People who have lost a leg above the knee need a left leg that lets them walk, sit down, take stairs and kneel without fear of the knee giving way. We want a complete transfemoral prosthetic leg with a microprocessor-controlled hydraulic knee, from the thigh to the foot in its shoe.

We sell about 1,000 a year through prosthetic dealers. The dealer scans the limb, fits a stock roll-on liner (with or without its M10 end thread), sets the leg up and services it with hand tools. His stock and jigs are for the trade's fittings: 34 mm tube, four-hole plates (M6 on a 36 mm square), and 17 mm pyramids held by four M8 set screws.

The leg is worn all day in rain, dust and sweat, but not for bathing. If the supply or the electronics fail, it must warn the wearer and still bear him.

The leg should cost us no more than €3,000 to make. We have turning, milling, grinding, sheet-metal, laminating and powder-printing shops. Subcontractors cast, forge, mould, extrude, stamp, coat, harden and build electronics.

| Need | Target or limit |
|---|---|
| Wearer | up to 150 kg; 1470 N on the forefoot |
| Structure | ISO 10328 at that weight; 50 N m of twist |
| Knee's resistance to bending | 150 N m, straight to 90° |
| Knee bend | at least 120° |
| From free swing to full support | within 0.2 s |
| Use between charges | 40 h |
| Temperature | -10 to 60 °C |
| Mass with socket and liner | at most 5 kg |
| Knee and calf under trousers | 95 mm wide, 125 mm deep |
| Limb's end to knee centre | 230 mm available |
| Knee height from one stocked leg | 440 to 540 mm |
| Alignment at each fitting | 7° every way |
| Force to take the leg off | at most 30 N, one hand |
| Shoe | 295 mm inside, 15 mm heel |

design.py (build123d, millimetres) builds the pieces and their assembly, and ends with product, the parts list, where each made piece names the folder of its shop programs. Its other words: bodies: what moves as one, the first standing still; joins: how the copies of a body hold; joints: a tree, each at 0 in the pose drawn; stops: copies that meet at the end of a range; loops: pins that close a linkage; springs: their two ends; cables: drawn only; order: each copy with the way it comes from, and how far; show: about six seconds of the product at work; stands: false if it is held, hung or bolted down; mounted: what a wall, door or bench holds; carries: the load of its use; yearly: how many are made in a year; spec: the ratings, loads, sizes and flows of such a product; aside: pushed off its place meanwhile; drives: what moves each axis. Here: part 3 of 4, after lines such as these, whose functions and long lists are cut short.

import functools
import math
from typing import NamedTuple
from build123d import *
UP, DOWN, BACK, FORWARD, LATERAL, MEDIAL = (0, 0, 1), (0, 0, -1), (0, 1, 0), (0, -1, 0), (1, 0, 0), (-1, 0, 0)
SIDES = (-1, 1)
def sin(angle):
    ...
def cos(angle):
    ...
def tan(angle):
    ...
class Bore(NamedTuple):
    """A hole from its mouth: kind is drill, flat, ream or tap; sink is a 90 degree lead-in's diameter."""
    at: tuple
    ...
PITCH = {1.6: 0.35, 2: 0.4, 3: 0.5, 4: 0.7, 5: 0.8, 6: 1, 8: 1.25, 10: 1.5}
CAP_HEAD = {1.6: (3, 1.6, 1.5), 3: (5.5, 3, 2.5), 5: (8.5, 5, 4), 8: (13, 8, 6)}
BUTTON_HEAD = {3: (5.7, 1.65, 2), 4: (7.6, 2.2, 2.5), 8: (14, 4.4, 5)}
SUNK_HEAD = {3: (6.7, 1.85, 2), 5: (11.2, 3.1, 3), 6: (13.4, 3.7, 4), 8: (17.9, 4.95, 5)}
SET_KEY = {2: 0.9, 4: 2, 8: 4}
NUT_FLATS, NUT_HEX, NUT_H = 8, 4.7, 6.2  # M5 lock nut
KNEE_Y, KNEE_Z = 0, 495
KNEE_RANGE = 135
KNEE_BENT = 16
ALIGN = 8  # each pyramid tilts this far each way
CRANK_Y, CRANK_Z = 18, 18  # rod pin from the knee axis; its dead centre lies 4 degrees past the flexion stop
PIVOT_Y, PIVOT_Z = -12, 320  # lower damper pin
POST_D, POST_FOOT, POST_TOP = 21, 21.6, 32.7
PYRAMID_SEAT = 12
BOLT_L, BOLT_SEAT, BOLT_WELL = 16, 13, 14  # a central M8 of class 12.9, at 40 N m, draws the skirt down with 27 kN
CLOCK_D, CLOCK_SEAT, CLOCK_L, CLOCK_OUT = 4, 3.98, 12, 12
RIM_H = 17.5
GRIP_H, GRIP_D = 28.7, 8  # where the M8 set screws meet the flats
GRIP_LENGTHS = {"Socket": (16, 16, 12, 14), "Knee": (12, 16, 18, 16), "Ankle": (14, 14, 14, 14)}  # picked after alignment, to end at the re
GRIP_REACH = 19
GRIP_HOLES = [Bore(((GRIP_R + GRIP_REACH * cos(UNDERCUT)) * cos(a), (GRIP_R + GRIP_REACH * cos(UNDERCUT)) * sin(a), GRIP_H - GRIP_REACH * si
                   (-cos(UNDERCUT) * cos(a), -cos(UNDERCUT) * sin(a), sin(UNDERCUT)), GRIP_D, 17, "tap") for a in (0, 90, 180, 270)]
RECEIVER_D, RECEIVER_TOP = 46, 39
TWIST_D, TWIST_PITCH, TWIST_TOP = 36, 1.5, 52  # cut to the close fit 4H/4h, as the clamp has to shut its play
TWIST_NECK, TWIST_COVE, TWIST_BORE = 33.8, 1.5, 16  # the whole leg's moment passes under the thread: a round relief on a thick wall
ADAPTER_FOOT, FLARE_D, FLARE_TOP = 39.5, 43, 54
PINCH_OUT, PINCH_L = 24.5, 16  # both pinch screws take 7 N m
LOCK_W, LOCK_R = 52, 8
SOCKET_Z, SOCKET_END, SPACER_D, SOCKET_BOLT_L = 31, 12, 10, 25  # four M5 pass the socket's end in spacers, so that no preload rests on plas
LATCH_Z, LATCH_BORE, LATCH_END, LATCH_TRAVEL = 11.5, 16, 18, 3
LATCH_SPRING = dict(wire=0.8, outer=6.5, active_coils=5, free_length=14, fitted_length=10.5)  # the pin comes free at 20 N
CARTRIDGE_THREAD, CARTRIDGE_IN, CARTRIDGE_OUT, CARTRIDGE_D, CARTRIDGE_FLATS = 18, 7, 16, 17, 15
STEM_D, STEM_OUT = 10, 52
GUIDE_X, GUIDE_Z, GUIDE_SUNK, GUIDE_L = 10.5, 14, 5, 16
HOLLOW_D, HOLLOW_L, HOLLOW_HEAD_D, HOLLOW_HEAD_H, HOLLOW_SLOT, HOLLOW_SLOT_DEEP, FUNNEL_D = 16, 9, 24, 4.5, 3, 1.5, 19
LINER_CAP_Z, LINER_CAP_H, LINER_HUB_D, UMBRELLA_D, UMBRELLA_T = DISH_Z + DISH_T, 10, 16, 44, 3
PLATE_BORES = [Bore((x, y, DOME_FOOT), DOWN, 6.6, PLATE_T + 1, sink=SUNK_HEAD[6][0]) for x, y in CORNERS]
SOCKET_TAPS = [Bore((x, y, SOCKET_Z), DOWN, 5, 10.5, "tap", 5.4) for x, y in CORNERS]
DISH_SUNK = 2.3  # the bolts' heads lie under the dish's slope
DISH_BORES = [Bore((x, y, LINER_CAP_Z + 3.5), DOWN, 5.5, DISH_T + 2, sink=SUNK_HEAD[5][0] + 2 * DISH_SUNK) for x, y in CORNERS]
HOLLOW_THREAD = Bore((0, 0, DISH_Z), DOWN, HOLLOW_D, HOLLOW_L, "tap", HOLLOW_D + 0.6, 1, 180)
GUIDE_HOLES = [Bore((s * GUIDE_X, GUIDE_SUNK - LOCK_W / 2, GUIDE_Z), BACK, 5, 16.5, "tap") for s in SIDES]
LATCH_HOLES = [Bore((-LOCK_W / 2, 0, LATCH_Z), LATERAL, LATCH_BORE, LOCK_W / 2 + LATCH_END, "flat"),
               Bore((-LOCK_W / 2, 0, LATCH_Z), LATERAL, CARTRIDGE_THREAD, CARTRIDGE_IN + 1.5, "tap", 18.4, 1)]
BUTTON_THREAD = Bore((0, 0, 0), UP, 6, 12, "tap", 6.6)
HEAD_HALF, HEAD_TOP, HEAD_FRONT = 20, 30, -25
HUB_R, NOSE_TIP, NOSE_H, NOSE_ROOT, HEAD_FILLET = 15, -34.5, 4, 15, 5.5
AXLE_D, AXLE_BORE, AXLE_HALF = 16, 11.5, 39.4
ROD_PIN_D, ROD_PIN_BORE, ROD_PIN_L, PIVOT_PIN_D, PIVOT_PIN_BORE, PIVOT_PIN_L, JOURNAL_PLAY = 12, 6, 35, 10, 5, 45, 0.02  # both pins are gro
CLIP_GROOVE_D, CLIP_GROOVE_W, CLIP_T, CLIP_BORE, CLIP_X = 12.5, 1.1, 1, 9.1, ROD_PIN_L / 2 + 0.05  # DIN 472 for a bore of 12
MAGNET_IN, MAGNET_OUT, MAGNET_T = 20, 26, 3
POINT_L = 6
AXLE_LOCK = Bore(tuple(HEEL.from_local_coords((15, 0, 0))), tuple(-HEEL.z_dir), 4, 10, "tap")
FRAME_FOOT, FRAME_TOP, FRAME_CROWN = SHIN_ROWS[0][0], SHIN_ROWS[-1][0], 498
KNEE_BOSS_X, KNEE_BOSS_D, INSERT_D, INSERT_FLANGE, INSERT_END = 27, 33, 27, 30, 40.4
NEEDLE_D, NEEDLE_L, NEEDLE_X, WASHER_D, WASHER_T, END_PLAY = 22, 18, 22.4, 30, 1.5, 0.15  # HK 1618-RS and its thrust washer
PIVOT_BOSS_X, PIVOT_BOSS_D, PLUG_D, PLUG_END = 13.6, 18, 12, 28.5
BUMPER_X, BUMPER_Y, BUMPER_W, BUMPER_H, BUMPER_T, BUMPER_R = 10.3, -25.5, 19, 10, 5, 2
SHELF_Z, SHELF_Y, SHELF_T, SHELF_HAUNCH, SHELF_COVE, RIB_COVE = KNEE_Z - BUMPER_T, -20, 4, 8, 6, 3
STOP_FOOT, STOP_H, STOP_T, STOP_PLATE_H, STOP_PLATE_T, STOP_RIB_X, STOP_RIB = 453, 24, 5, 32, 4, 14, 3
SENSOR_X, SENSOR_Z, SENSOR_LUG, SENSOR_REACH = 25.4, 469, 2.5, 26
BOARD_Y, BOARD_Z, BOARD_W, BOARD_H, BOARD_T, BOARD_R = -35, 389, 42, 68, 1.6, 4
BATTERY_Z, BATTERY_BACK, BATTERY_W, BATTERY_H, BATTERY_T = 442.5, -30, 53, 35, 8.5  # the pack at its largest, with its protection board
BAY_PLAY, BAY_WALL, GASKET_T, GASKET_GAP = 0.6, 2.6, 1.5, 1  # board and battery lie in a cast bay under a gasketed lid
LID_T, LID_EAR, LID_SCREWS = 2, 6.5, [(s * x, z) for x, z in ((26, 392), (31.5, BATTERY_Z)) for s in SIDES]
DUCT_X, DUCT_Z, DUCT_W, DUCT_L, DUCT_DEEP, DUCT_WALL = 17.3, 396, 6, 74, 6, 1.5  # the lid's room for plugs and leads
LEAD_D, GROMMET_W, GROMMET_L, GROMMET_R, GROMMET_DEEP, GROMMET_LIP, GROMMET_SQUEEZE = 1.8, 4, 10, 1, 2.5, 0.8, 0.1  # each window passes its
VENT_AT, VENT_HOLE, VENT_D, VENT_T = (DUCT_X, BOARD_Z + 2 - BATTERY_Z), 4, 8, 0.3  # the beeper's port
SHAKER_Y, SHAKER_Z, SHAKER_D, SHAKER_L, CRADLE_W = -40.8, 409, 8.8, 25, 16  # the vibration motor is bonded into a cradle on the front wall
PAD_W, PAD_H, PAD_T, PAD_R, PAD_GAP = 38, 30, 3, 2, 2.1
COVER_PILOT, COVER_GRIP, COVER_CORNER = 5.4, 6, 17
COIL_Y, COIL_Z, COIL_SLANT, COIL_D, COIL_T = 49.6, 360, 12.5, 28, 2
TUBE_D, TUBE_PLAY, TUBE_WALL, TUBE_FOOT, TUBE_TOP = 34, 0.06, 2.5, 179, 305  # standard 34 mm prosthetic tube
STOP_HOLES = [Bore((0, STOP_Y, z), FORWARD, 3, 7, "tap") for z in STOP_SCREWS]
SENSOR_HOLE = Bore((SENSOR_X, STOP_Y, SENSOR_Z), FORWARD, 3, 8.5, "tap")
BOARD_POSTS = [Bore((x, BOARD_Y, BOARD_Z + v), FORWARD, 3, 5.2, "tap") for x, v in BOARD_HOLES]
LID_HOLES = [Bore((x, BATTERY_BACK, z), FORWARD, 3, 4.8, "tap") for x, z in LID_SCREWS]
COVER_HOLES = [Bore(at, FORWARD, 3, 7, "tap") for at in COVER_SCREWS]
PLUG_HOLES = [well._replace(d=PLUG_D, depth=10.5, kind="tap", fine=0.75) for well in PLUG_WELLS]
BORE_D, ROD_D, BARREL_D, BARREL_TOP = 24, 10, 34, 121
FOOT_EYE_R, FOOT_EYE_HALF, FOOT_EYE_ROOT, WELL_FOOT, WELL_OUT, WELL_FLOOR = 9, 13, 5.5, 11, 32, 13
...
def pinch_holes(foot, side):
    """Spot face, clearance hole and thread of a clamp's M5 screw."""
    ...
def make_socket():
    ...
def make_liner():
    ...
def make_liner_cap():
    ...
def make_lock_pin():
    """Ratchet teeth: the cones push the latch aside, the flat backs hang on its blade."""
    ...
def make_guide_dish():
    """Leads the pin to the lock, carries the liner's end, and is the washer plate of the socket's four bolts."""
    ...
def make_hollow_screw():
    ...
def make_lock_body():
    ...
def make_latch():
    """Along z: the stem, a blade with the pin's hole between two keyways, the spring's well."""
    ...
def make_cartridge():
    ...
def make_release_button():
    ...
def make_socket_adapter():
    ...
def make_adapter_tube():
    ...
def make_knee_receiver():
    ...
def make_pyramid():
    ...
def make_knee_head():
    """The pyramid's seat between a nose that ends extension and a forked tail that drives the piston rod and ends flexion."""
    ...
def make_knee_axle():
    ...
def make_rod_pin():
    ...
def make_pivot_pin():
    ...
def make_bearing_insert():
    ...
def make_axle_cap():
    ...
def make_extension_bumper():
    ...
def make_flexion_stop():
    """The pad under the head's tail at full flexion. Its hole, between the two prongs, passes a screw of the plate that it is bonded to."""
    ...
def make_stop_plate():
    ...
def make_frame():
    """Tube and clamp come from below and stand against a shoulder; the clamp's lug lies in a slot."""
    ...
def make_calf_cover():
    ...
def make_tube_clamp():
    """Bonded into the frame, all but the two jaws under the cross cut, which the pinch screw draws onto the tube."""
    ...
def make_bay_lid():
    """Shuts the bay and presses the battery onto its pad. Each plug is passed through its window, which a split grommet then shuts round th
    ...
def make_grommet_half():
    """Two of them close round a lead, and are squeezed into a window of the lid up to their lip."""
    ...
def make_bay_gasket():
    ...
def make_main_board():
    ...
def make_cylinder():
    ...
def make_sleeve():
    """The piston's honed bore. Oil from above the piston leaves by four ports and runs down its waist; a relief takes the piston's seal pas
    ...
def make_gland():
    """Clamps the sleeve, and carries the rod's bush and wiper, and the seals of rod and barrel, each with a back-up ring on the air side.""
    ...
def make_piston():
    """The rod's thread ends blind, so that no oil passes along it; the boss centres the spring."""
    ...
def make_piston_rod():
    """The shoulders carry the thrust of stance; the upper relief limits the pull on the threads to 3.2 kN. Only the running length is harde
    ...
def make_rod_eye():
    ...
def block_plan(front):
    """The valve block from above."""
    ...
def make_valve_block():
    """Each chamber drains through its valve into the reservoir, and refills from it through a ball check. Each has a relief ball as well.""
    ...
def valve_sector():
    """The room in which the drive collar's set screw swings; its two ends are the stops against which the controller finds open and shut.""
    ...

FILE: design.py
def make_valve_sleeve():
    """Its waist leads the oil to two opposite windows, so that no pressure pushes the spool aside."""
    with BuildPart() as part:
        revolve(band(SPOOL_D, VALVE_D - VALVE_PLAY, -VALVE_L, -0.1))
        chamfer(part.edges().filter_by(GeomType.CIRCLE), 0.3)
        revolve(band(VALVE_WAIST, VALVE_D + 1, *VALVE_NECK), mode=Mode.SUBTRACT)
        for z in VALVE_SEALS:
            revolve(groove(VALVE_D, z, 1), mode=Mode.SUBTRACT)
        revolve(outline((0, 0), (SPOOL_D / 2 + 0.3, 0), (SPOOL_D / 2 + 0.3, -COLLAR_L - 0.2), (SPOOL_D / 2, -COLLAR_L - 1.2), (0, -COLLAR_L - 1.2)), mode=Mode.SUBTRACT)
        extrude(valve_sector(), SECTOR_DEEP, dir=DOWN, mode=Mode.SUBTRACT)
        add(holes(WINDOWS), mode=Mode.SUBTRACT)
    return part.part


def notch_floor(side):
    """A metering notch's floor: from inside the cross hole it rises evenly to the spool's skin."""
    edge = 90 * side + math.degrees(math.asin(WINDOW_D / SPOOL_D))
    places = [(SPOOL_D / 2 - NOTCH_DEEP * (1 - share), edge + share * NOTCH_ANGLE) for share in (-0.2, 0.5, 1.2)]
    return Edge.make_three_point_arc(*((r * cos(a), r * sin(a)) for r, a in places))

def make_valve_spool():
    """Its cross hole passes the flow of swing, and its two tapering notches meter stance. A drained groove keeps the pressure off its seal."""
    with BuildPart() as part:
        revolve(band(0, SPOOL_D - SPOOL_PLAY, 0.3 - VALVE_L, TANG_H - COLLAR_L))
        chamfer(part.edges().filter_by(GeomType.CIRCLE), 0.3)
        with Locations(*((0, s * (TANG_W + SPOOL_D) / 2, 0) for s in SIDES)):
            Box(2 * SPOOL_D, SPOOL_D, 2 * COLLAR_L, mode=Mode.SUBTRACT)
        revolve(groove(SPOOL_D, SPOOL_SEAL, 1), mode=Mode.SUBTRACT)
        revolve(band(SPOOL_D - 0.8, SPOOL_D + 1, SPOOL_DRAIN - 0.5, SPOOL_DRAIN + 0.5), mode=Mode.SUBTRACT)
        for s in SIDES:
            floor = notch_floor(s)
            with BuildSketch(Plane.XY.offset(WINDOW_Z)):
                with BuildLine():
                    add(floor)
                    Polyline(floor @ 1, (floor @ 1) * 2, (floor @ 0) * 2, floor @ 0)
                make_face()
            extrude(amount=NOTCH_W / 2, both=True, mode=Mode.SUBTRACT)
        for cut in holes(SPOOL_OUTLET, *SPOOL_CROSS_HOLES):
            add(cut, mode=Mode.SUBTRACT)
    return part.part


def make_drive_collar():
    """Fast on the motor's shaft and clear of the sleeve. It passes only torque to the spool, which the reservoir's pressure holds up against it."""
    with BuildPart() as part:
        revolve(band(SHAFT_D, SPOOL_D, -COLLAR_L, -0.15))
        chamfer(part.edges().filter_by(GeomType.CIRCLE).group_by(SortBy.RADIUS)[-1], 0.3)
        with Locations((0, 0, -COLLAR_L)):
            Box(2 * SPOOL_D, TANG_W + TANG_PLAY, 2 * TANG_H + 0.4, mode=Mode.SUBTRACT)
        add(holes(COLLAR_TAP), mode=Mode.SUBTRACT)
    return part.part


def make_motor_plate():
    with BuildPart() as part:
        extrude(block_plan(MOTOR_PLATE_FRONT), MOTOR_PLATE_T, dir=UP)
        for cut in holes(*MOTOR_PLATE_HOLES):
            add(cut, mode=Mode.SUBTRACT)
    return part.part


def hood(wall=0):
    """The room over both valve motors, or its outside."""
    with BuildPart() as part:
        with BuildSketch():
            RectangleRounded(HOOD_W + 2 * wall, HOOD_DEEP + 2 * wall, 1 + wall)
        extrude(amount=HOOD_H + wall, taper=0.7)
        fillet(part.edges().group_by(Axis.Z)[-1], 0.4 + wall)
    return part.part


def make_motor_hood():
    """It drops over both leads, which run down between the motors and out by the open notch in its rim."""
    half = HOOD_NOTCH_W / 2
    with BuildPart() as part:
        add(hood(HOOD_WALL))
        add(hood(), mode=Mode.SUBTRACT)
        extrude(outline((-half - 0.2, 0), (half + 0.2, 0), (half, HOOD_NOTCH_H, 1), (-half, HOOD_NOTCH_H, 1)), HOOD_DEEP, dir=FORWARD, mode=Mode.SUBTRACT)
    return part.part


def make_reservoir_piston():
    with BuildPart() as part:
        revolve(band(0, TANK_D - 0.25, 0, FLOAT_H))
        chamfer(part.edges().filter_by(GeomType.CIRCLE), 0.4)
        revolve(band(0, SPRING_WELL, 0, FLOAT_WELL), mode=Mode.SUBTRACT)
        revolve(groove(TANK_D, FLOAT_SEAL, 1.5, SLIDING_SQUEEZE), mode=Mode.SUBTRACT)
    return part.part


def make_reservoir_cap():
    """Seats the reservoir's spring; the two holes take a pin spanner and vent the room behind the piston."""
    thread, nose = TANK_THREAD / 2, TANK_D / 2 - 0.5
    with BuildPart() as part:
        revolve(outline((0, -1.5), (thread + 1, -1.5), (thread + 1.5, -1), (thread + 1.5, 0), (thread - 0.7, 0), (thread - 0.7, 2), (thread, 2), (thread, 6.3), (thread - 0.7, 7),
                        (nose, 7), (nose, TANK_CAP_H), (SPRING_WELL / 2, TANK_CAP_H), (SPRING_WELL / 2, TANK_CAP_FLOOR), (0, TANK_CAP_FLOOR)))
        add(holes(*TANK_VENTS), mode=Mode.SUBTRACT)
    return part.part


def make_pivot_plug():
    """Two of them nip the ends of the lower damper pin, which the frame's bosses carry and locate."""
    with BuildPart() as part:
        revolve(band(0, PLUG_D, PIVOT_PIN_L / 2, PLUG_END))
        chamfer(part.edges().filter_by(GeomType.CIRCLE), 0.5)
        add(holes(*PLUG_KEYS), mode=Mode.SUBTRACT)
    return part.part


# ================================================================ Tube, ankle and foot

def make_shin_tube(length=TUBE_TOP - TUBE_FOOT):
    with BuildPart() as part:
        revolve(band(TUBE_D - 2 * TUBE_WALL, TUBE_D - TUBE_PLAY, TUBE_FOOT, TUBE_FOOT + length))
        chamfer(part.edges().filter_by(GeomType.CIRCLE), 0.5)
    return part.part


def make_tube_ring():
    """Carries the tube's end over the fillet at the spigot's root."""
    bore = TUBE_D / 2 - TUBE_WALL
    with BuildPart() as part:
        revolve(outline((bore + 1.3, 0), (TUBE_RING_D / 2, 0), (TUBE_RING_D / 2, TUBE_RING_H - 0.4), (TUBE_RING_D / 2 - 0.4, TUBE_RING_H), (bore, TUBE_RING_H), (bore, 1.3)))
    return part.part


def make_ankle_receiver():
    """Its spigot is bonded into the tube: thick and filleted at the root, and thin at the tip, which spares the glue."""
    r, seat, spigot, tip = ANKLE_D / 2, ANKLE_SHOULDER, TUBE_D / 2 - TUBE_WALL - 0.06, ANKLE_SHOULDER + ANKLE_SPIGOT
    with BuildPart() as part:
        revolve(outline((ANKLE_BORE / 2, RIM_H), (r - 1.5, RIM_H), (r, RIM_H + 1.5), (r, seat - 10, 16), (TUBE_RING_D / 2, seat), (spigot, seat, ANKLE_ROOT), (spigot, tip - 1),
                        (spigot - 0.5, tip), (ANKLE_MOUTH / 2, tip), (ANKLE_BORE / 2, seat + TUBE_RING_H)))
        add(receiver_room(), mode=Mode.SUBTRACT)
        add(holes(*GRIP_HOLES), mode=Mode.SUBTRACT)
    return part.part


def ramp_z(ramp, y, above=0):
    """The height at y of a face that lies so far above a spring's sloping underside."""
    return ramp.origin.Z + (above - (y - ramp.origin.Y) * ramp.z_dir.Y) / ramp.z_dir.Z


def ankle_side():
    """The ankle block from the side, run on past its top and its foot."""
    toe = ramp_z(KEEL_RAMP, BLOCK_TOE, LEAF_PACK)
    return outline((BLOCK_TOE, toe - 10), (BLOCK_REAR, toe - 10), (BLOCK_REAR, ANKLE_TOP + 5), (-19, ANKLE_TOP + 5), (-19, ANKLE_TOP - 10, 5), (-9.5, ANKLE_TOP - 23, 20),
                   (-9.5, toe + 18, 30), (BLOCK_TOE, toe + 6, 8), plane=Plane.YZ)


def ankle_slot():
    with BuildSketch(Plane((0, BLOCK_REAR, ANKLE_SLOT_Z), UP, FORWARD)) as sketch:
        SlotOverall(ANKLE_SLOT_L, ANKLE_SLOT_W)
    return sketch.sketch


def make_ankle_block():
    """Its foot lies on the leaves, and curves away from them at the front, where they begin to bend."""
    toe, heel = ((y, ramp_z(KEEL_RAMP, y, LEAF_PACK)) for y in (BLOCK_TOE + 1, BLOCK_REAR + 5))
    with BuildPart() as part:
        extrude(ankle_side(), BLOCK_W / 2, both=True)
        fillet(part.edges().filter_by(Axis.X, reverse=True), BLOCK_EDGE)
        extrude(outline((BLOCK_TOE - 5, toe[1]), (*toe, 10), heel, (heel[0], ANKLE_TOP), (BLOCK_TOE - 5, ANKLE_TOP), plane=Plane.YZ), BLOCK_W, both=True, mode=Mode.INTERSECT)
        for s in SIDES:
            extrude(outline(*ANKLE_PANEL, plane=Plane.YZ.offset(s * BLOCK_W / 2)), ANKLE_PANEL_DEEP, dir=(-s, 0, 0), mode=Mode.SUBTRACT)
        extrude(ankle_slot(), ANKLE_SLOT_DEEP, mode=Mode.SUBTRACT)
        for cut in holes(*ANKLE_TAPS, *pyramid_seat(0, ANKLE_TOP, 1), ANKLE_WELL):
            add(cut, mode=Mode.SUBTRACT)
    return part.part


def leaf_toe(half, bend):
    """The flat, split forefoot of a foot spring."""
    with BuildSketch() as sketch:
        add(outline((-half, bend), (-half, SPRING_TOE, SPRING_CORNER), (half, SPRING_TOE, SPRING_CORNER), (half, bend), plane=Plane.XY))
        SlotCenterPoint((0, SPRING_TOE), (0, SPRING_TOE + TOE_SPLIT_L - TOE_SPLIT / 2), TOE_SPLIT, mode=Mode.SUBTRACT)
    return sketch.sketch


def leaf_ramp(widths):
    """The sloping part of the sole plate, from the end of its bend."""
    edge = [(widths[0][1], 0), *((half, s, 60) for s, half in widths[1:-1]), (widths[-1][1], widths[-1][0], SPRING_CORNER)]
    return outline(*edge, *((-u, *rest) for u, *rest in reversed(edge)), plane=Plane.XY)


def keel_station(run):
    """The plane through the middle of a leaf's forged section, so far behind the start of its bend, and its width and thickness there."""
    slope, share = KEEL_SLOPE * min(max(run / KEEL_ARC, 0), 1), min(max(run / (KEEL_ARC + KEEL_TAPER), 0), 1)
    thick = math.sqrt(KEEL_TOE_T ** 2 + (KEEL_T ** 2 - KEEL_TOE_T ** 2) * share) + KEEL_STOCK
    wide = KEEL_W - (KEEL_W - KEEL_SEAT_W) * max(run - KEEL_ARC - KEEL_TAPER, 0) / (KEEL_RISE - KEEL_TAPER)
    way, normal = Vector(0, cos(slope), sin(slope)), Vector(0, -sin(slope), cos(slope))
    middle = Vector(0, KEEL_BEND, KEEL_Z + KEEL_R) - normal * (KEEL_R + KEEL_STOCK - thick / 2) + way * (run - math.radians(slope) * KEEL_R)
    return Plane(middle, LATERAL, -way), wide, thick


def keel_runs(tip):
    """Where a leaf's sections lie: flat toe, bend, taper and seat."""
    return ([tip - KEEL_BEND - 1, 0], [KEEL_ARC * k / 4 for k in range(5)], [KEEL_ARC + KEEL_TAPER * k / 4 for k in range(5)],
            [KEEL_ARC + KEEL_TAPER, KEEL_ARC + KEEL_RISE])


def leaf(tip, forged=False):
    """A parabolic leaf with round edges, all of it stressed alike. Its underside is in tension: the forged skin is milled and ground off it, and it is shot-peened."""
    with BuildPart() as part:
        for runs in keel_runs(tip):
            for plane, wide, thick in map(keel_station, runs):
                with BuildSketch(plane):
                    SlotOverall(wide, thick)
                    if not forged:
                        with Locations((0, -thick / 2)):
                            Rectangle(2 * wide, 2 * KEEL_STOCK, mode=Mode.SUBTRACT)
            loft()
    return part.part


def make_keel():
    with BuildPart() as part:
        add(leaf(SPRING_TOE))
        with BuildSketch():
            with Locations((0, KEEL_BEND)):
                Rectangle(2 * KEEL_W, KEEL_W, align=(Align.CENTER, Align.MAX))
            add(leaf_toe(KEEL_W / 2 + 0.5, KEEL_BEND), mode=Mode.SUBTRACT)
        extrude(amount=2 * KEEL_Z, mode=Mode.SUBTRACT)
        add(holes(*KEEL_TOE_HOLES, *KEEL_BOLT_HOLES), mode=Mode.SUBTRACT)
    return part.part


def helper_plan():
    half = KEEL_W / 2 + 0.5
    return outline((-half, KEEL_RISE), (-half, HELPER_TIP, SPRING_CORNER), (half, HELPER_TIP, SPRING_CORNER), (half, KEEL_RISE), plane=Plane.XY)


def make_helper_leaf():
    """It lies over the keel, ends behind the toe nuts, and takes half of the load."""
    with BuildPart() as part:
        add(leaf(HELPER_TIP))
        extrude(helper_plan(), ANKLE_Z, dir=UP, mode=Mode.INTERSECT)
        add(holes(*KEEL_BOLT_HOLES), mode=Mode.SUBTRACT)
    return part.part


def make_leaf_shim():
    side = [(KEEL_W / 2 - KEEL_T / 2, SHIM_FRONT, 3), (KEEL_SEAT_W / 2 - 1, KEEL_RISE, 3)]
    with BuildPart() as part:
        extrude(outline(*side, *((-u, *rest) for u, *rest in reversed(side)), plane=Plane.XY), SHIM_T, dir=UP)
        with Locations(*((s * KEEL_BOLT_X, KEEL_BOLT_AT) for s in SIDES)):
            Hole(KEEL_BOLT_HOLES[0].d / 2)
    return part.part


def make_leaf_pad():
    return slab(LEAF_PAD_W, LEAF_PAD_L, LEAF_PAD_T, LEAF_PAD_R)


def make_sole_plate():
    half, top = SOLE_WIDTHS[0][1], SOLE_Z + SOLE_T
    with BuildPart() as part:
        extrude(Pos(0, 0, SOLE_Z) * leaf_toe(half, SOLE_BEND), SOLE_T, dir=UP)
        revolve(outline((-half, SOLE_Z), (half, SOLE_Z), (half, top), (-half, top), plane=Plane.XZ.offset(-SOLE_BEND)), Axis((0, SOLE_BEND, top + SOLE_R), LATERAL), SOLE_SLOPE)
        extrude(SOLE_RAMP * leaf_ramp(SOLE_WIDTHS), SOLE_T, dir=SOLE_RAMP.z_dir)
        add(holes(*SOLE_HOLES), mode=Mode.SUBTRACT)
    return part.part


def wedge_side():
    """It fills the room between sole plate and keel, so that the keel backs the plate under arch and heel; its rear steps down under the bolts' heads."""
    across, high, _ = BUTTON_HEAD[8]
    step = KEEL_BOLT_AT - across / 2
    head = [tuple(KEEL_RAMP.from_local_coords((0, along, -under)))[1:] for along, under in ((KEEL_BOLT_AT + across / 2, high), (step + 1.5, high), (step - 1.5, 0))]
    return outline(*((y, ramp_z(SOLE_RAMP, y, SOLE_T)) for y in (WEDGE_FRONT, WEDGE_BACK)), *head, (WEDGE_FRONT, ramp_z(KEEL_RAMP, WEDGE_FRONT)), plane=Plane.YZ)


def make_heel_wedge():
    with BuildPart() as part:
        extrude(wedge_side(), WEDGE_W / 2, both=True)
    return part.part


def last():
    """The foot without its toes."""
    with BuildPart() as part:
        for instep_y, instep_z, sole_y, sole_z, medial, lateral, ridge, widest, above, below in eased(FOOT_ROWS, 25):
            up = Vector(0, instep_y - sole_y, instep_z - sole_z)
            top, mid, keel = up.length, up.length * widest, (medial + lateral) / 2
            with BuildSketch(Plane((0, sole_y, sole_z), LATERAL, Vector(LATERAL).cross(up))):
                with BuildLine():
                    for x in (medial, lateral):
                        Bezier((keel, 0), (keel + (x - keel) * below, 0), (x, mid * (1 - below)), (x, mid))
                        Bezier((x, mid), (x, mid + (top - mid) * above), (ridge + (x - ridge) * above, top), (ridge, top))
                make_face()
        loft()
    return part.part


def toe(root, tip, r):
    """A toe with its knuckle, its pad and a flat nail."""
    length = (tip - root).length
    with BuildPart() as part:
        with BuildSketch():
            with BuildLine():
                Line((0, 0), (0, 0.7 * r))
                Bezier((0, 0.7 * r), (0.4 * length, 1.25 * r), (length - 3 * r, 0.8 * r), (length - 1.8 * r, r), (length - r, r))
                RadiusArc((length - r, r), (length, 0), r)
                Line((length, 0), (0, 0))
            make_face()
        revolve(axis=Axis.X)
        with BuildSketch(Plane((length - 0.8 * r, 0, 0.8 * r), (cos(16), 0, -sin(16)), (sin(16), 0, cos(16)))):
            RectangleRounded(1.5 * r, 1.3 * r, 0.45 * r)
        extrude(amount=r, mode=Mode.SUBTRACT)
    way = tip - root
    return Plane(root, way, way.cross(Vector(UP)).cross(way)) * part.part


@functools.cache
def foot_skin():
    with BuildPart() as part:
        add(last())
        for *ends, r in TOES:
            add(toe(Vector(ends[:3]), Vector(ends[3:]), r))
    return part.part


@functools.cache
def foot_room():
    """The springs' room in the shell, open below. Its roof follows the helper leaf, and a ledge over the sole plate's heel keeps the shell on."""
    tip, heel, back = SPRING_TOE - SHELL_PLAY, SOLE_RAMP.from_local_coords((0, SOLE_RISE, 0)).Y + 2 * SHELL_PLAY, WEDGE_BACK + SHELL_PLAY
    half, heel_half = (wide + SHELL_PLAY + z * tan(SHELL_DRAFT) for wide, z in ((KEEL_W / 2, SHELL_HEEL_ROOF), (SOLE_WIDTHS[-1][1], SHELL_HEEL_ROOF / 2)))
    plan = [(half, tip, SPRING_CORNER), (half, 0, 30), (heel_half, heel, SPRING_CORNER)]
    instep = [((z - ramp_z(KEEL_RAMP, 0, LEAF_PACK + 2 * SHELL_PLAY)) / tan(KEEL_SLOPE), z, r) for z, r in ((SHELL_TOE_ROOF, 60), (SHELL_HEEL_ROOF, 10))]
    ledge = [(y, ramp_z(SOLE_RAMP, y, SOLE_T)) for y in (back, heel + 1)]
    with BuildPart() as part:
        extrude(outline(*plan, *((-u, *rest) for u, *rest in reversed(plan)), plane=Plane.XY.offset(-1)), SHELL_HEEL_ROOF + 2, dir=UP, taper=SHELL_DRAFT)
        extrude(outline((tip - 1, -2), (tip - 1, SHELL_TOE_ROOF), *instep, (heel + 1, SHELL_HEEL_ROOF), (heel + 1, -2), plane=Plane.YZ), KEEL_W, both=True, mode=Mode.INTERSECT)
        roof = [edge for face in part.faces() if face.normal_at().Z > 0.5 for edge in face.edges()]
        fillet([edge for edge in roof if roof.count(edge) == 1], SHELL_ROOF_R)
        extrude(outline(*ledge, (heel + 1, ANKLE_Z), (back - 2, ANKLE_Z), plane=Plane.YZ), KEEL_W, both=True, mode=Mode.SUBTRACT)
    return part.part


def foot_mouth():
    """The opening for the ankle, from over the rim down into the springs' room."""
    front, _, back, top, medial, lateral = FOOT_ROWS[-1][:6]
    with BuildPart() as part:
        for down in (-1, 38):
            with BuildSketch(Plane((0, (front + back) / 2, top - down))):
                Ellipse(*(size / 2 - SHELL_RIM - down * tan(SHELL_DRAFT) for size in (lateral - medial, back - front)))
        loft()
    return part.part


def make_foot_shell():
    # No core would draw out through the ankle: the shell is moulded open below, and a sole is cemented in
    with BuildPart() as part:
        add(foot_skin())
        add(foot_room(), mode=Mode.SUBTRACT)
        add(foot_mouth(), mode=Mode.SUBTRACT)
    return part.part


def sole_bed():
    """The springs' room up to the sole plate, and a tongue in their split toe."""
    knee = SOLE_BEND + (SOLE_R + SOLE_T) * tan(SOLE_SLOPE / 2)
    with BuildPart() as part:
        extrude(outline((-200, -10), (80, -10), (80, ramp_z(SOLE_RAMP, 80)), (knee, SOLE_Z, SOLE_R + SOLE_T), (-200, SOLE_Z), plane=Plane.YZ), KEEL_W, both=True)
        add(foot_room(), mode=Mode.INTERSECT)
        with BuildSketch(Plane((0, SPRING_TOE + TOE_SPLIT_L / 2, SOLE_Z))):
            SlotOverall(TOE_SPLIT_L, TOE_SPLIT, rotation=90)
        extrude(amount=SOLE_T + KEEL_TOE_T, taper=SHELL_DRAFT)
    return part.part


def make_shell_sole():
    with BuildPart() as part:
        add(sole_bed())
        add(foot_skin(), mode=Mode.INTERSECT)
    return part.part


# ================================================================ Springs and bought parts

def ring(inner, outer, length, edge=0):
    with BuildPart() as part:
        revolve(band(inner, outer, 0, length))
        if edge:
            chamfer(part.edges().filter_by(GeomType.CIRCLE).group_by(SortBy.RADIUS)[-1], edge)
    return part.part


def coil_spring(wire, outer, fitted_length, **_):
    return ring(outer - 2 * wire, outer, fitted_length)


def make_latch_spring():
    return coil_spring(**LATCH_SPRING)


def make_extension_spring():
    return coil_spring(**EXTENSION_SPRING)


def make_reservoir_spring():
    return coil_spring(**TANK_SPRING)


def make_check_spring():
    return coil_spring(**CHECK_SPRING)


def make_relief_spring():
    return coil_spring(**RELIEF_SPRING)


def screw(d, length, head, top, key):
    """A socket screw: head is its outline from the shank up."""
    tip = min(0.12 * d, 0.6)
    with BuildPart() as part:
        revolve(outline((0, -length), (d / 2 - tip, -length), (d / 2, tip - length), *head, (0, top)))
        with BuildSketch(Plane.XY.offset(top)):
            RegularPolygon(key / 2, 6, major_radius=False)
        extrude(amount=-0.6 * key, mode=Mode.SUBTRACT)
    return part.part


def make_cap_screw(d, length):
    across, high, key = CAP_HEAD[d]
    return screw(d, length, [(d / 2, 0), (across / 2, 0), (across / 2, 0.9 * high), (across / 2 - 0.08 * d, high)], high, key)


def make_button_screw(d, length):
    across, high, key = BUTTON_HEAD[d]
    return screw(d, length, [(d / 2, 0), (across / 2, 0), (across / 2, 0.2 * high), (0.4 * across, 0.7 * high), (0.25 * across, high)], high, key)


def make_sunk_screw(d, length):
    across, high, key = SUNK_HEAD[d]
    return screw(d, length, [(d / 2, -high), (across / 2, 0)], 0, key)


def make_set_screw(d, length):
    return screw(d, length, [(d / 2, 0)], 0, SET_KEY[d])


def make_lock_nut():
    with BuildPart() as part:
        with BuildSketch():
            RegularPolygon(NUT_FLATS / 2, 6, major_radius=False)
        extrude(amount=NUT_HEX)
        revolve(band(0, NUT_FLATS - 0.2, NUT_HEX, NUT_H))
        Hole(2.5)
    return part.part


def make_dowel(d, length):
    return ring(0, d, length, d / 10)


def make_bush(d, length):
    return ring(d + 0.03, d + 2 * BUSH_WALL + BUSH_PRESS, length, 0.3)


def make_circlip():
    """An open ring with two eyes for the pliers."""
    gap, eye = 56, CLIP_BORE / 2
    with BuildPart() as part:
        revolve(band(CLIP_BORE, CLIP_GROOVE_D, 0, CLIP_T), revolution_arc=360 - gap)
        with Locations(*((eye * cos(a), eye * sin(a), CLIP_T / 2) for a in (5, -gap - 5))):
            Cylinder(1.4, CLIP_T)
            Hole(0.75)
    return part.part


def make_o_ring(bore, cord):
    with BuildPart() as part:
        Torus((bore + cord) / 2, cord / 2)
    return part.part


def make_back_up_ring(bore, width=BACK_UP_W, thickness=BACK_UP_T):
    """Cut through at one place, so that it winds into its groove."""
    with BuildPart() as part:
        revolve(band(bore, bore + 2 * width, 0, thickness), revolution_arc=359)
    return part.part


def make_ball(d):
    with BuildPart() as part:
        Sphere(d / 2)
    return part.part


def make_valve_motor():
    """An N20 gearmotor, standing on its face: pilot, gearbox, can and encoder."""
    with BuildPart() as part:
        with BuildSketch():
            RectangleRounded(10, 12, 0.5)
        extrude(amount=9)
        with BuildSketch(Plane.XY.offset(9)):
            Circle(6)
            Rectangle(9.8, 14, mode=Mode.INTERSECT)
        extrude(amount=15)
        with BuildSketch(Plane.XY.offset(24)):
            RectangleRounded(10, 12, 2)
        extrude(amount=MOTOR_L - 24)
        revolve(band(0, 3.96, -0.7, 0))
        revolve(band(0, 3.06, -1, 6), mode=Mode.SUBTRACT)
        add(holes(*(Bore((0, s * MOTOR_SCREWS / 2, 0), UP, 1.6, 3.2, "flat") for s in SIDES)), mode=Mode.SUBTRACT)
    return part.part


def make_valve_motor_shaft():
    with BuildPart() as part:
        revolve(band(0, SHAFT_D, -SHAFT_L, 6))
        with Locations((0, SHAFT_FLAT - SHAFT_D / 2 + 1, -SHAFT_L)):
            Box(4, 2, 2 * (SHAFT_L - 2), mode=Mode.SUBTRACT)
    return part.part


def slab(wide, high, thick, corner):
    with BuildPart() as part:
        with BuildSketch():
            RectangleRounded(wide, high, corner)
        extrude(amount=thick)
    return part.part


def make_battery():
    return slab(BATTERY_W, BATTERY_H, BATTERY_T, 1.5)


def make_battery_pad():
    return slab(PAD_W, PAD_H, PAD_T, PAD_R)


def make_connector(poles, ends=2):
    """A top-entry header of 1 mm pitch with its keyed plug in it."""
    with BuildPart() as part:
        Box(poles + ends, 2.9, 4.25, align=(Align.CENTER, Align.CENTER, Align.MIN))
        Box(poles + 1, 2.2, HEADER_H, align=(Align.CENTER, Align.CENTER, Align.MIN))
        with Locations((0, 0.5, HEADER_H - 0.5)):
            Box(poles + 2, 1.2, 1)
    return part.part


def make_angle_sensor():
    """A potted Hall sensor beside the head's ring magnet, with a lug for its screw."""
    top, under_boss, half = KNEE_Z - SENSOR_Z - INSERT_FLANGE / 2 - 0.6, KNEE_Z - SENSOR_Z - KNEE_BOSS_D / 2 - 1, 3.9
    with BuildPart() as part:
        extrude(outline((0, -4), (SENSOR_LUG, -4), (SENSOR_LUG, 4), (SENSOR_REACH, 4), (SENSOR_REACH, top), (0, top), plane=Plane.YZ), half, both=True)
        with Locations((KNEE_BOSS_X - SENSOR_X - 1, 0, under_boss)):
            Box(2 * half, SENSOR_REACH, top, align=Align.MIN, mode=Mode.SUBTRACT)
        add(holes(Bore((0, 0, 0), BACK, 3.4, SENSOR_LUG + 1)), mode=Mode.SUBTRACT)
    return part.part


# ================================================================ Assembly

def point(place, x=0, y=0, z=0):
    return [round(v, 3) for v in (place * Pos(x, y, z)).position]


def heading(place, way=UP):
    return [round(v, 6) for v in (place * Pos(*way)).position - place.position]


def grip_screws(name, receiver, dome):
    """The four set screws of a receiver, each run in until its tip meets the pyramid's flat: (receiver, place, mm run in past the middle, length)."""
    screws = []
    for hole, length in zip(GRIP_HOLES, GRIP_LENGTHS[name]):
        tip, flat = receiver * hole.seat(-GRIP_REACH), dome * hole.seat(-GRIP_REACH)
        out, normal = Vector(heading(tip)), Vector(heading(flat))
        run = (normal.dot(tip.position - flat.position) - (GRIP_D / 2 - 0.6) * out.cross(normal).length) / normal.dot(out)
        screws.append((name, tip * Pos(0, 0, length - run), run, length))
    return screws


def header(name):
    _, across, up, turn = HEADERS[name]
    return BOARD * Pos(across, up, BOARD_T) * Rot(0, 0, turn)


def inline(name):
    """An in-line plug, with its z running away from the board."""
    return Pos(*INLINE[name]) * Rot(-90, 0, 0)


def on_pad(x, y, z):
    """A place in the damper with its z to the rear."""
    return DAMPER * Pos(x, y, z) * Rot(-90, 0, 0)


GRIPS = [*grip_screws("Socket", ADAPTER * ADAPTER_CROWN, SOCKET_DOME), *grip_screws("Knee", ADAPTER, KNEE_DOME), *grip_screws("Ankle", ANKLE, ANKLE)]
VALVES = [DAMPER * Pos(x, VALVE_Y, BLOCK_TOP) for x, _ in PORTS]
SPOOLS = [VALVES[0] * Rot(0, 0, -VALVE_TURN), VALVES[1]]  # standing: flexion shut, extension open

if __name__ == "__main__":
    pyramid_piece, insert, axle_cap, bumper, plug = make_pyramid(), make_bearing_insert(), make_axle_cap(), make_extension_bumper(), make_pivot_plug()
    needle_cup, needle_cage = ring(NEEDLE_D - 1.2, NEEDLE_D, NEEDLE_L, 0.4), ring(AXLE_D - 0.01, NEEDLE_D - 1.26, NEEDLE_L - 1.6)
    washer, pivot_bush, circlip = ring(AXLE_D + 0.2, WASHER_D, WASHER_T), make_bush(PIVOT_PIN_D, BUSH_L), make_circlip()
    motor, motor_shaft, ball, check_spring = make_valve_motor(), make_valve_motor_shaft(), make_ball(BALL_D), make_check_spring()

    valve_sleeve, valve_spool, spool_screw, back_up = make_valve_sleeve(), make_valve_spool(), make_set_screw(2, SPOOL_SCREW_L), make_back_up_ring(BORE_D - 2 * BACK_UP_W)
    inline_plug, wedge, spacer, toe_nut = slab(INLINE_T, INLINE_W, INLINE_L, 1.5), make_heel_wedge(), ring(5.3, SPACER_D, SOCKET_END, 0.3), make_lock_nut()
    small_seal, check_seal, barrel_seal = make_o_ring(4.2, 1), make_o_ring(CHECK_D, 1), make_o_ring(26, 1)
    relief_seal, valve_seal = make_o_ring(RELIEF_MOUTH, 1), make_o_ring(VALVE_D - 2, 1)
    barrel_back_up = make_back_up_ring(SLEEVE_D - 2 * BARREL_BACK_UP_W, BARREL_BACK_UP_W, BARREL_BACK_UP_T)
    relief_ball, relief_spring, drive_collar, grommet = make_ball(RELIEF_BALL), make_relief_spring(), make_drive_collar(), make_grommet_half()
    grip_screw = {length: make_set_screw(GRIP_D, length) for *_, length in GRIPS}
    point_screw, pinch_screw, guide_screw = make_set_screw(4, POINT_L), make_cap_screw(5, PINCH_L), make_cap_screw(5, GUIDE_L)
    plate_screw, toe_screw, keel_bolt, socket_bolt = make_sunk_screw(6, 16), make_sunk_screw(5, TOE_SCREW_L), make_button_screw(8, KEEL_BOLT_L), make_sunk_screw(5, SOCKET_BOLT_L)
    pyramid_bolt, clock_pin = make_cap_screw(8, BOLT_L), make_dowel(CLOCK_D, CLOCK_L)
    short_screw, medium_screw, long_screw, motor_screw = make_button_screw(3, 6), make_button_screw(3, 10), make_cap_screw(3, 12), make_cap_screw(1.6, 4)
    assembly = Compound(children=[
        LOCK * make_socket(),  # Socket-1
        LOCK * make_liner(),  # Liner-1
        LOCK * Pos(0, 0, LINER_CAP_Z) * make_liner_cap(),  # Liner cap-1
        LOCK * make_lock_pin(),  # Lock pin-1
        LOCK * make_guide_dish(),  # Guide dish-1
        LOCK * Pos(0, 0, LINER_CAP_Z - HOLLOW_HEAD_H) * make_hollow_screw(),  # Hollow screw-1
        LOCK * make_lock_body(),  # Lock body-1
        LATCH * make_latch(),  # Latch-1
        LATCH * Pos(0, 0, LATCH_END - LATCH_SPRING["fitted_length"]) * make_latch_spring(),  # Latch spring-1
        LATCH * Pos(0, 0, -LOCK_W / 2) * Rot(180, 0, 0) * make_cartridge(),  # Cartridge-1
        LATCH * Pos(0, 0, -STEM_OUT) * Rot(180, 0, 0) * make_release_button(),  # Release button-1
        *[LOCK * hole.seat() * guide_screw for hole in GUIDE_HOLES],  # Guide screw
        *[LOCK * hole.seat() * spacer for hole in SOCKET_TAPS],  # Socket spacer
        *[LOCK * hole.seat(-DISH_SUNK) * socket_bolt for hole in DISH_BORES],  # Socket bolt
        SOCKET_DOME * make_socket_adapter(),  # Socket adapter-1
        *[SOCKET_DOME * hole.seat() * plate_screw for hole in PLATE_BORES],  # Plate screw
        ADAPTER * make_adapter_tube(),  # Adapter tube-1
        ADAPTER * pinch_holes(ADAPTER_FOOT, -1)[1].seat() * pinch_screw,  # Pinch screw-1
        ADAPTER * make_knee_receiver(),  # Knee receiver-1
        *[place * grip_screw[length] for _, place, _, length in GRIPS if length == 12],  # Alignment screw 12 mm
        *[place * grip_screw[length] for _, place, _, length in GRIPS if length == 14],  # Alignment screw 14 mm
        *[place * grip_screw[length] for _, place, _, length in GRIPS if length == 16],  # Alignment screw 16 mm
        *[place * grip_screw[length] for _, place, _, length in GRIPS if length == 18],  # Alignment screw 18 mm
        KNEE_DOME * pyramid_piece,  # Pyramid-1
        HEAD * make_knee_head(),  # Knee head-1
        KNEE_DOME * Pos(0, 0, PYRAMID_SEAT - BOLT_SEAT) * Rot(180, 0, 0) * pyramid_bolt,  # Pyramid bolt-1
        KNEE_DOME * Pos(0, -CLOCK_OUT, PYRAMID_SEAT - CLOCK_L / 2) * clock_pin,  # Clock pin-1
        HEAD * OUTWARD[1] * make_knee_axle(),  # Knee axle-1
        HEAD * AXLE_LOCK.seat(AXLE_D / 2 - 0.5 + POINT_L - HUB_R) * point_screw,  # Set screw-1
        HEAD * Pos(-ROD_PIN_L / 2, CRANK_Y, CRANK_Z) * OUTWARD[1] * make_rod_pin(),  # Rod pin-1
        *[HEAD * Pos(0, CRANK_Y, CRANK_Z) * side * Pos(0, 0, CLIP_X) * circlip for side in OUTWARD],  # Circlip
        HEAD * OUTWARD[1] * Pos(0, 0, HEAD_HALF - MAGNET_T - 0.1) * ring(MAGNET_IN, MAGNET_OUT, MAGNET_T),  # Ring magnet-1
        *[KNEE * side * Pos(0, 0, HEAD_HALF) * washer for side in OUTWARD],  # Thrust washer
        *[KNEE * side * Pos(0, 0, NEEDLE_X) * needle_cup for side in OUTWARD],  # Needle bearing cup
        *[KNEE * side * Pos(0, 0, NEEDLE_X + 0.8) * needle_cage for side in OUTWARD],  # Needle bearing rollers
        *[KNEE * side * insert for side in OUTWARD],  # Bearing insert
        *[KNEE * side * Pos(0, 0, INSERT_END) * axle_cap for side in OUTWARD],  # Axle cap
        Location() * make_frame(),  # Frame-1
        *[Pos(s * BUMPER_X, BUMPER_Y, SHELF_Z) * bumper for s in SIDES],  # Extension bumper
        STOP * make_stop_plate(),  # Stop plate-1
        STOP * Pos(0, STOP_H / 2, STOP_PLATE_T) * make_flexion_stop(),  # Flexion stop-1
        *[hole.seat(STOP_PLATE_T) * medium_screw for hole in STOP_HOLES],  # Button screw
        Pos(*SENSOR_HOLE.at) * make_angle_sensor(),  # Knee angle encoder-1
        SENSOR_HOLE.seat(SENSOR_LUG) * medium_screw,  # Button screw-3
        BATTERY * Pos(0, 0, BATTERY_T) * make_battery_pad(),  # Battery pad-1
        BATTERY * make_battery(),  # Battery-1
        BATTERY * Pos(0, 0, GASKET_GAP - GASKET_T) * make_bay_gasket(),  # Bay gasket-1
        BATTERY * make_bay_lid(),  # Bay lid-1
        *[BATTERY * Pos(*at, -DUCT_DEEP - DUCT_WALL) * Rot(0, 0, turn) * grommet for turn in (0, 180) for at in WINDOWS_AT],  # Grommet half
        BATTERY * Pos(*VENT_AT, -DUCT_DEEP - DUCT_WALL - VENT_T) * ring(0, VENT_D, VENT_T),  # Sound vent-1
        Pos(-SHAKER_L / 2, SHAKER_Y, SHAKER_Z) * OUTWARD[1] * ring(0, SHAKER_D, SHAKER_L, 0.5),  # Vibration motor-1
        SHAKER_PLUG * make_connector(2),  # Vibration connector-1
        *[hole.seat(LID_T) * short_screw for hole in LID_HOLES],  # Short screw
        BOARD * make_main_board(),  # Main board-1
        *[hole.seat(BOARD_T) * short_screw for hole in BOARD_POSTS],  # Short screw
        header("battery") * make_connector(3, ends=3),  # Battery connector-1
        header("angle") * make_connector(4),  # Encoder connector-1
        header("coil") * make_connector(2),  # Coil connector-1
        header("load") * make_connector(5),  # Load connector-1
        header("flexion") * make_connector(7),  # Flexion connector-1
        header("extension") * make_connector(6),  # Motor connector-1
        *[inline(name) * inline_plug for name in INLINE],  # In-line plug
        Location() * make_calf_cover(),  # Calf cover-1
        COIL * ring(0, COIL_D, COIL_T, 0.4),  # Charging coil-1
        *[hole.seat(COVER_GRIP) * long_screw for hole in COVER_HOLES],  # Cap screw
        DAMPER * make_cylinder(),  # Cylinder-1
        *[DAMPER * side * Pos(0, 0, FOOT_EYE_HALF - BUSH_L) * pivot_bush for side in OUTWARD],  # Pivot bush
        DAMPER * Pos(-PIVOT_PIN_L / 2, 0, 0) * OUTWARD[1] * make_pivot_pin(),  # Pivot pin-1
        *[Pos(0, PIVOT_Y, PIVOT_Z) * side * plug for side in OUTWARD],  # Pivot plug
        DAMPER * make_sleeve(),  # Sleeve-1
        *[DAMPER * Pos(0, 0, z) * barrel_seal for z in (SLEEVE_SEAL, GLAND_SEAL)],  # Barrel seal
        *[DAMPER * Pos(0, 0, z + 0.7) * barrel_back_up for z in (SLEEVE_SEAL, GLAND_SEAL)],  # Barrel back-up ring
        DAMPER * Pos(0, 0, WELL_FLOOR) * make_extension_spring(),  # Extension spring-1
        DAMPER * Pos(0, 0, PISTON_Z) * make_piston(),  # Piston-1
        DAMPER * Pos(0, 0, PISTON_Z + PISTON_SEAL) * make_o_ring(20.5, 2),  # Piston seal-1
        *[DAMPER * Pos(0, 0, PISTON_Z + PISTON_SEAL + z) * back_up for z in (-1.4 - BACK_UP_T, 1.4)],  # Back-up ring
        DAMPER * Pos(0, 0, PISTON_Z + PISTON_H) * make_piston_rod(),  # Piston rod-1
        DAMPER * make_gland(),  # Gland-1
        DAMPER * Pos(0, 0, SLEEVE_TOP) * make_bush(ROD_D, GUIDE_BUSH_L),  # Rod bush-1
        DAMPER * Pos(0, 0, ROD_SEAL) * make_o_ring(9.5, 2),  # Rod seal-1
        DAMPER * Pos(0, 0, ROD_SEAL + 1.4) * make_back_up_ring(ROD_D),  # Rod back-up ring-1
        DAMPER * Pos(0, 0, GLAND_TOP - WIPER_H) * ring(ROD_D, WIPER_D + 0.1, WIPER_H, 0.4),  # Rod wiper-1
        DAMPER * Pos(0, 0, DAMPER_L) * make_rod_eye(),  # Rod eye-1
        DAMPER * Pos(-EYE_HALF, 0, DAMPER_L) * OUTWARD[1] * make_bush(ROD_PIN_D, 2 * EYE_HALF),  # Eye bush-1
        DAMPER * make_valve_block(),  # Valve block-1
        *[DAMPER * hole.seat(EAR_T) * long_screw for hole in CYLINDER_TAPS],  # Cap screw
        *[on_pad(x, PAD_Y + 0.375, z) * small_seal for x, z in PORTS],  # Small seal
        *[on_pad(x, PAD_Y + 0.375, z) * relief_seal for x, z in RELIEFS],  # Relief seal
        *[on_pad(x, PAD_Y + 0.375, z) * check_seal for x, z in CHECKS],  # Check seal
        *[on_pad(x, BALL_Y, z) * ball for x, z in CHECKS],  # Check ball
        *[on_pad(x, PAD_Y - CHECK_SUNK, z) * check_spring for x, z in CHECKS],  # Check spring
        *[on_pad(*at) * relief_ball for at in RELIEF_BALLS],  # Relief ball
        *[on_pad(x, y + RELIEF_DEEP - RELIEF_SPRING["fitted_length"], z) * relief_spring for x, y, z in RELIEF_BALLS],  # Relief spring
        *[place * valve_sleeve for place in VALVES],  # Valve sleeve
        *[place * Pos(0, 0, z) * valve_seal for place in VALVES for z in VALVE_SEALS],  # Valve seal
        *[place * valve_spool for place in SPOOLS],  # Valve spool
        *[place * drive_collar for place in SPOOLS],  # Drive collar
        *[place * COLLAR_TAP.seat(SHAFT_FLAT + SPOOL_SCREW_L - (SHAFT_D + SPOOL_D) / 2) * spool_screw for place in SPOOLS],  # Spool screw
        *[place * Pos(0, 0, SPOOL_SEAL) * small_seal for place in VALVES],  # Small seal
        DAMPER * Pos(0, 0, BLOCK_TOP) * make_motor_plate(),  # Motor plate-1
        *[DAMPER * hole.seat(MOTOR_PLATE_T) * long_screw for hole in MOTOR_PLATE_TAPS],  # Cap screw
        *[place * Pos(0, 0, MOTOR_PLATE_T) * motor for place in VALVES],  # Valve motor
        *[place * Pos(0, 0, MOTOR_PLATE_T) * motor_shaft for place in SPOOLS],  # Valve motor shaft
        *[DAMPER * Pos(0, 0, BLOCK_TOP) * well.seat(-well.depth) * motor_screw for well in MOTOR_WELLS],  # Motor screw
        DAMPER * Pos(0, VALVE_Y, BLOCK_TOP + MOTOR_PLATE_T) * make_motor_hood(),  # Motor hood-1
        DAMPER * Pos(0, PROBE_Y, BLOCK_TOP) * ring(0, PROBE_D, PROBE_L, 0.3),  # Oil thermistor-1
        DAMPER * FILL_HOLE.seat() * ring(4.2, 8, 1),  # Sealing washer-1
        DAMPER * FILL_HOLE.seat(1) * make_button_screw(4, 6),  # Fill plug-1
        DAMPER * Pos(0, TANK_Y, FLOAT_Z) * make_reservoir_piston(),  # Reservoir piston-1
        DAMPER * Pos(0, TANK_Y, FLOAT_Z + FLOAT_SEAL) * make_o_ring(21, 1.5),  # Reservoir seal-1
        DAMPER * Pos(0, TANK_Y, BLOCK_FOOT + TANK_CAP_FLOOR) * make_reservoir_spring(),  # Reservoir spring-1
        DAMPER * Pos(0, TANK_Y, BLOCK_FOOT) * make_reservoir_cap(),  # Reservoir cap-1
        Location() * make_tube_clamp(),  # Tube clamp-1
        pinch_holes(FRAME_FOOT, 1)[1].seat() * pinch_screw,  # Pinch screw-2
        Location() * make_shin_tube(),  # Shin tube-1
        ANKLE * make_ankle_receiver(),  # Ankle receiver-1
        ANKLE * Pos(0, 0, ANKLE_SHOULDER) * make_tube_ring(),  # Tube ring-1
        Pos(0, 0, GAUGE_Z) * ring(GAUGE_BORE, ANKLE_BORE - 0.1, GAUGE_L, 0.6),  # Load sensor-1
        ANKLE * Rot(0, 0, 180) * pyramid_piece,  # Pyramid-2
        Location() * make_ankle_block(),  # Ankle block-1
        Pos(0, 0, ANKLE_TOP - BOLT_SEAT) * Rot(180, 0, 0) * pyramid_bolt,  # Pyramid bolt-2
        Pos(0, CLOCK_OUT, ANKLE_TOP - CLOCK_L / 2) * clock_pin,  # Clock pin-2
        Location() * make_keel(),  # Keel-1
        HELPER * make_helper_leaf(),  # Helper leaf-1
        Location(KEEL_RAMP.offset(KEEL_T)) * make_leaf_shim(),  # Leaf shim-1
        HELPER * Pos(0, LEAF_PAD_Y, KEEL_Z - LEAF_PAD_T) * make_leaf_pad(),  # Leaf pad-1
        *[hole.seat() * keel_bolt for hole in KEEL_BOLT_HOLES],  # Keel bolt
        Location() * make_sole_plate(),  # Sole plate-1
        *[hole.seat() * toe_screw for hole in SOLE_HOLES],  # Toe screw
        *[Pos(*hole.at) * Pos(0, 0, KEEL_TOE_T) * toe_nut for hole in KEEL_TOE_HOLES],  # Toe nut
        *[Pos(s * WEDGE_W / 2, 0, 0) * wedge for s in SIDES],  # Heel wedge
        Location() * make_foot_shell(),  # Foot shell-1
        Location() * make_shell_sole(),  # Shell sole-1
    ])


# ================================================================ Product

def copies(piece, *numbers):
    return [f"{piece}-{n}" for n in numbers]


def made(name, material, finish, *threads):
    return {name: {"folder": name.lower().replace(" ", "_"), "material": material, "finish": finish, **({"threads": list(threads)} if threads else {})}}


def bought(name, what, finish, material, grams, **more):
    return {name: {"bought": what, "finish": finish, "material": material, "grams": grams, **more}}


def thread(male, d, pitch, start, end):
    """A planned thread between two points, or two heights on the piece's axis."""
    start, end = (list(v) if isinstance(v, tuple) else [0, 0, v] for v in (start, end))
    return {"male": male, "d": d, "pitch": pitch, "from": start, "to": end}


def tapped(bore):
    return thread(False, bore.d, bore.pitch, bore.at, tuple(Vector(bore.at) + Vector(bore.way) * bore.depth))


def put(names, way, travel):
    return {"put": [names] if isinstance(names, str) else names, "from": list(way), "travel": travel}


def joint(name, kind, on, moves, place, way, span, **more):
    return {"name": name, "type": kind, "on": on, "moves": moves, "at": point(place), "axis": heading(place, way), "range": span, **more}


def grip_set(name):
    """Body, copy, place and degrees of back-off for each set screw of one receiver."""
    lengths, clear = [length for *_, length in GRIPS], POST_TOP * sin(ALIGN) + 0.05
    return [(f"{name.lower()} screw {k % 4 + 1}", f"Alignment screw {length} mm-{lengths[:k + 1].count(length)}", place, round((run + clear) / PITCH[GRIP_D] * 360))
            for k, (receiver, place, run, length) in enumerate(GRIPS) if receiver == name]


def alignment(name, on, moves, carrier, dome, pyramid_copy, tilt, lean):
    """A pyramid joint that tilts once its four set screws are backed off; tilt and lean are where its middle lies."""
    screws = grip_set(name)
    return [joint(f"{name.lower()} alignment", "ball", on, moves, dome, UP, {"tilt": [tilt - ALIGN, tilt + ALIGN], "lean": [lean - ALIGN, lean + ALIGN], "turn": [-1, 1]},
                  after={body: turns for body, _, _, turns in screws}, holds_by=[screws[0][1], pyramid_copy]),
            *(joint(body, "screw", carrier, body, place, UP, [0, turns], pitch=PITCH[GRIP_D]) for body, _, place, turns in screws)]


def drive_in(name):
    return [put(copy, heading(place), 25) for _, copy, place, _ in grip_set(name)]


def lead(d, finish, start, *through, to):
    return {"d": d, "finish": finish, "through": [start, *(["shank", list(at), list(way)] for at, way in through), to]}


def at_header(name, pole=0):
    return ["shank", point(header(name), pole, 0, HEADER_H), list(FORWARD)]


def at_lid(name):
    """Where a lead enters the bay's lid, in line with its header."""
    return point(header(name), z=BATTERY_BACK + DUCT_DEEP + DUCT_WALL - BOARD_Y - BOARD_T), FORWARD


def on_damper(at, way):
    """A point of a lead on the damper; its height counts from the motor plate."""
    return ["cylinder", point(DAMPER * Pos(0, 0, BLOCK_TOP + MOTOR_PLATE_T), *at), heading(DAMPER, way)]


def under_hood(s):
    """A motor's lead, from its encoder down between the motors, out by the hood's notch and round the barrel."""
    low, rim = LEAD_D / 2 + 0.3, VALVE_Y - HOOD_DEEP / 2 - HOOD_WALL
    return [on_damper((s * 2.6, VALVE_Y, MOTOR_L - 2), DOWN), on_damper((s * 1.1, VALVE_Y, low + 6), DOWN), on_damper((s * 1.1, rim + 1, low), FORWARD),
            on_damper((s * 8, rim - 5, low), (s, 0, 0)), on_damper((s * 21, rim - 3, 12), (s * 0.4, 0.2, 0.9))]


def at_plug(name, along=0):
    """An end of an in-line plug, heading toward the board."""
    return ["shank", point(inline(name), z=along), heading(inline(name), DOWN)]


ALLOY, LIGHT, HARD = "aluminium 7075-T6", "aluminium 6061-T6", "stainless steel 420"
OLIVE_PAINT, OLIVE_PLASTIC, SKIN = "#38362a paint", "#38362a plastic", "#b0703f rubber"
LINER = "roll-on silicone pin liner, stock size 32, 2 mm, with textile cover, distal anti-stretch matrix and moulded-in M10 umbrella"
GEARMOTOR = "servo gear motor N20, DC 3.7 V 1.5 W, 150:1, with magnetic encoder"
NEEDLE_BEARING = "drawn-cup needle bearing HK 1618-RS, 16 x 22 x 18"  # greased; its lip seal faces the head, and the axle cap shuts its other end
ROD_UP, ROD_DOWN, ROD_BACK, ROD_FORWARD = (heading(DAMPER, way) for way in (UP, DOWN, BACK, FORWARD))
LOCK_UP, LOCK_DOWN, LOCK_FRONT, LOCK_SIDE = (heading(LOCK, way) for way in (UP, DOWN, FORWARD, MEDIAL))
STRAIGHT, FOLDED = -KNEE_BENT, KNEE_RANGE - KNEE_BENT
CLAMPED = {"twist": 0, **{f"{name} alignment.{way}": 0 for name in ("socket", "knee", "ankle") for way in ("tilt", "lean", "turn")}}

BACKED_OFF = {body: turns for name in GRIP_LENGTHS for body, _, _, turns in grip_set(name)}
TWIST_HOME = round((ADAPTER_FOOT - RECEIVER_TOP) / TWIST_PITCH * 360)  # the receiver is screwed home, then backed off by one turn at most
CONNECTORS = [f"{name} connector-1" for name in ("Battery", "Encoder", "Coil", "Load", "Flexion", "Motor")]
GROMMETS = copies("Grommet half", *range(1, 2 * len(WINDOWS_AT) + 1))
THROTTLES = [(1, "flexion"), (2, "extension")]
REFILLS = [(1, "lower", FLEXION_PORT), (2, "upper", EXTENSION_PORT)]
FLOAT_RANGE = [round(BLOCK_FOOT + TANK_CAP_H - FLOAT_Z, 2), round(TANK_ROOF - FLOAT_H - FLOAT_Z, 2)]


def bent(angle, **valves):
    """The knee at this angle from straight, with the reservoir's piston where the rod's oil puts it."""
    length = math.hypot(KNEE_Y - PIVOT_Y + CRANK_Y * cos(angle) + CRANK_Z * sin(angle), KNEE_Z - PIVOT_Z - CRANK_Y * sin(angle) + CRANK_Z * cos(angle))
    return {**CLAMPED, "knee": angle + STRAIGHT, "reservoir": round((length - DAMPER_L) * OIL_SHARE, 1), **{f"{name} valve": turn for name, turn in valves.items()}}


product = {
    "name": "Transfemoral prosthetic leg with microprocessor hydraulic knee",
    "yearly": 1000,
    "pieces": {
        **made("Socket", "PA12", "black plastic"),
        **made("Lock pin", HARD, "stainless steel", thread(True, 10, 1.5, LINER_CAP_Z + 2.3, LINER_CAP_Z + 9.5)),
        **made("Guide dish", ALLOY, "aluminium"),
        **made("Hollow screw", HARD, "stainless steel", thread(True, HOLLOW_D, 1, -HOLLOW_L, -2.5)),
        **made("Lock body", LIGHT, "polished aluminium", tapped(HOLLOW_THREAD), tapped(LATCH_HOLES[1])),
        **made("Latch", HARD, "stainless steel", thread(True, 6, 1, -STEM_OUT - 10, -STEM_OUT - 2)),
        **made("Latch spring", "stainless steel 304", "stainless steel"),
        **made("Cartridge", LIGHT, "#14288c anodised", thread(True, CARTRIDGE_THREAD, 1, -CARTRIDGE_IN, -2)),
        **made("Release button", LIGHT, "black anodised", tapped(BUTTON_THREAD)),
        **made("Socket adapter", HARD, "polished stainless steel"),
        **made("Adapter tube", ALLOY, "polished aluminium", thread(False, TWIST_D, TWIST_PITCH, ADAPTER_FOOT, TWIST_TOP + 1.5)),
        **made("Knee receiver", ALLOY, "#55525a anodised", thread(True, TWIST_D, TWIST_PITCH, RECEIVER_TOP + 2 * TWIST_COVE, TWIST_TOP)),
        **made("Pyramid", HARD, "polished stainless steel"),
        **made("Knee head", ALLOY, "black anodised"),
        **made("Knee axle", "bearing steel 100Cr6", "chrome"),
        **made("Rod pin", HARD, "stainless steel"),
        **made("Pivot pin", HARD, "stainless steel"),
        **made("Bearing insert", ALLOY, "aluminium"),
        **made("Axle cap", "ASA", OLIVE_PLASTIC),
        **made("Frame", "aluminium A356", OLIVE_PAINT, *map(tapped, PLUG_HOLES)),  # solution treated and aged to T6
        **made("Extension bumper", "TPU", "black rubber"),
        **made("Flexion stop", "TPU", "black rubber"),
        **made("Battery pad", "foam", "black foam"),
        **made("Stop plate", ALLOY, "black anodised"),
        **made("Bay lid", "PC-ABS V0", "black plastic"),
        **made("Grommet half", "TPE", "black rubber"),
        **made("Bay gasket", "foam", "black foam"),  # closed-cell EPDM
        **made("Main board", "FR4", "green"),
        **made("Calf cover", "ASA", OLIVE_PLASTIC),
        **made("Cylinder", ALLOY, "grey anodised", thread(False, GLAND_THREAD, 1, BARREL_TOP, GLAND_THREAD_FOOT)),
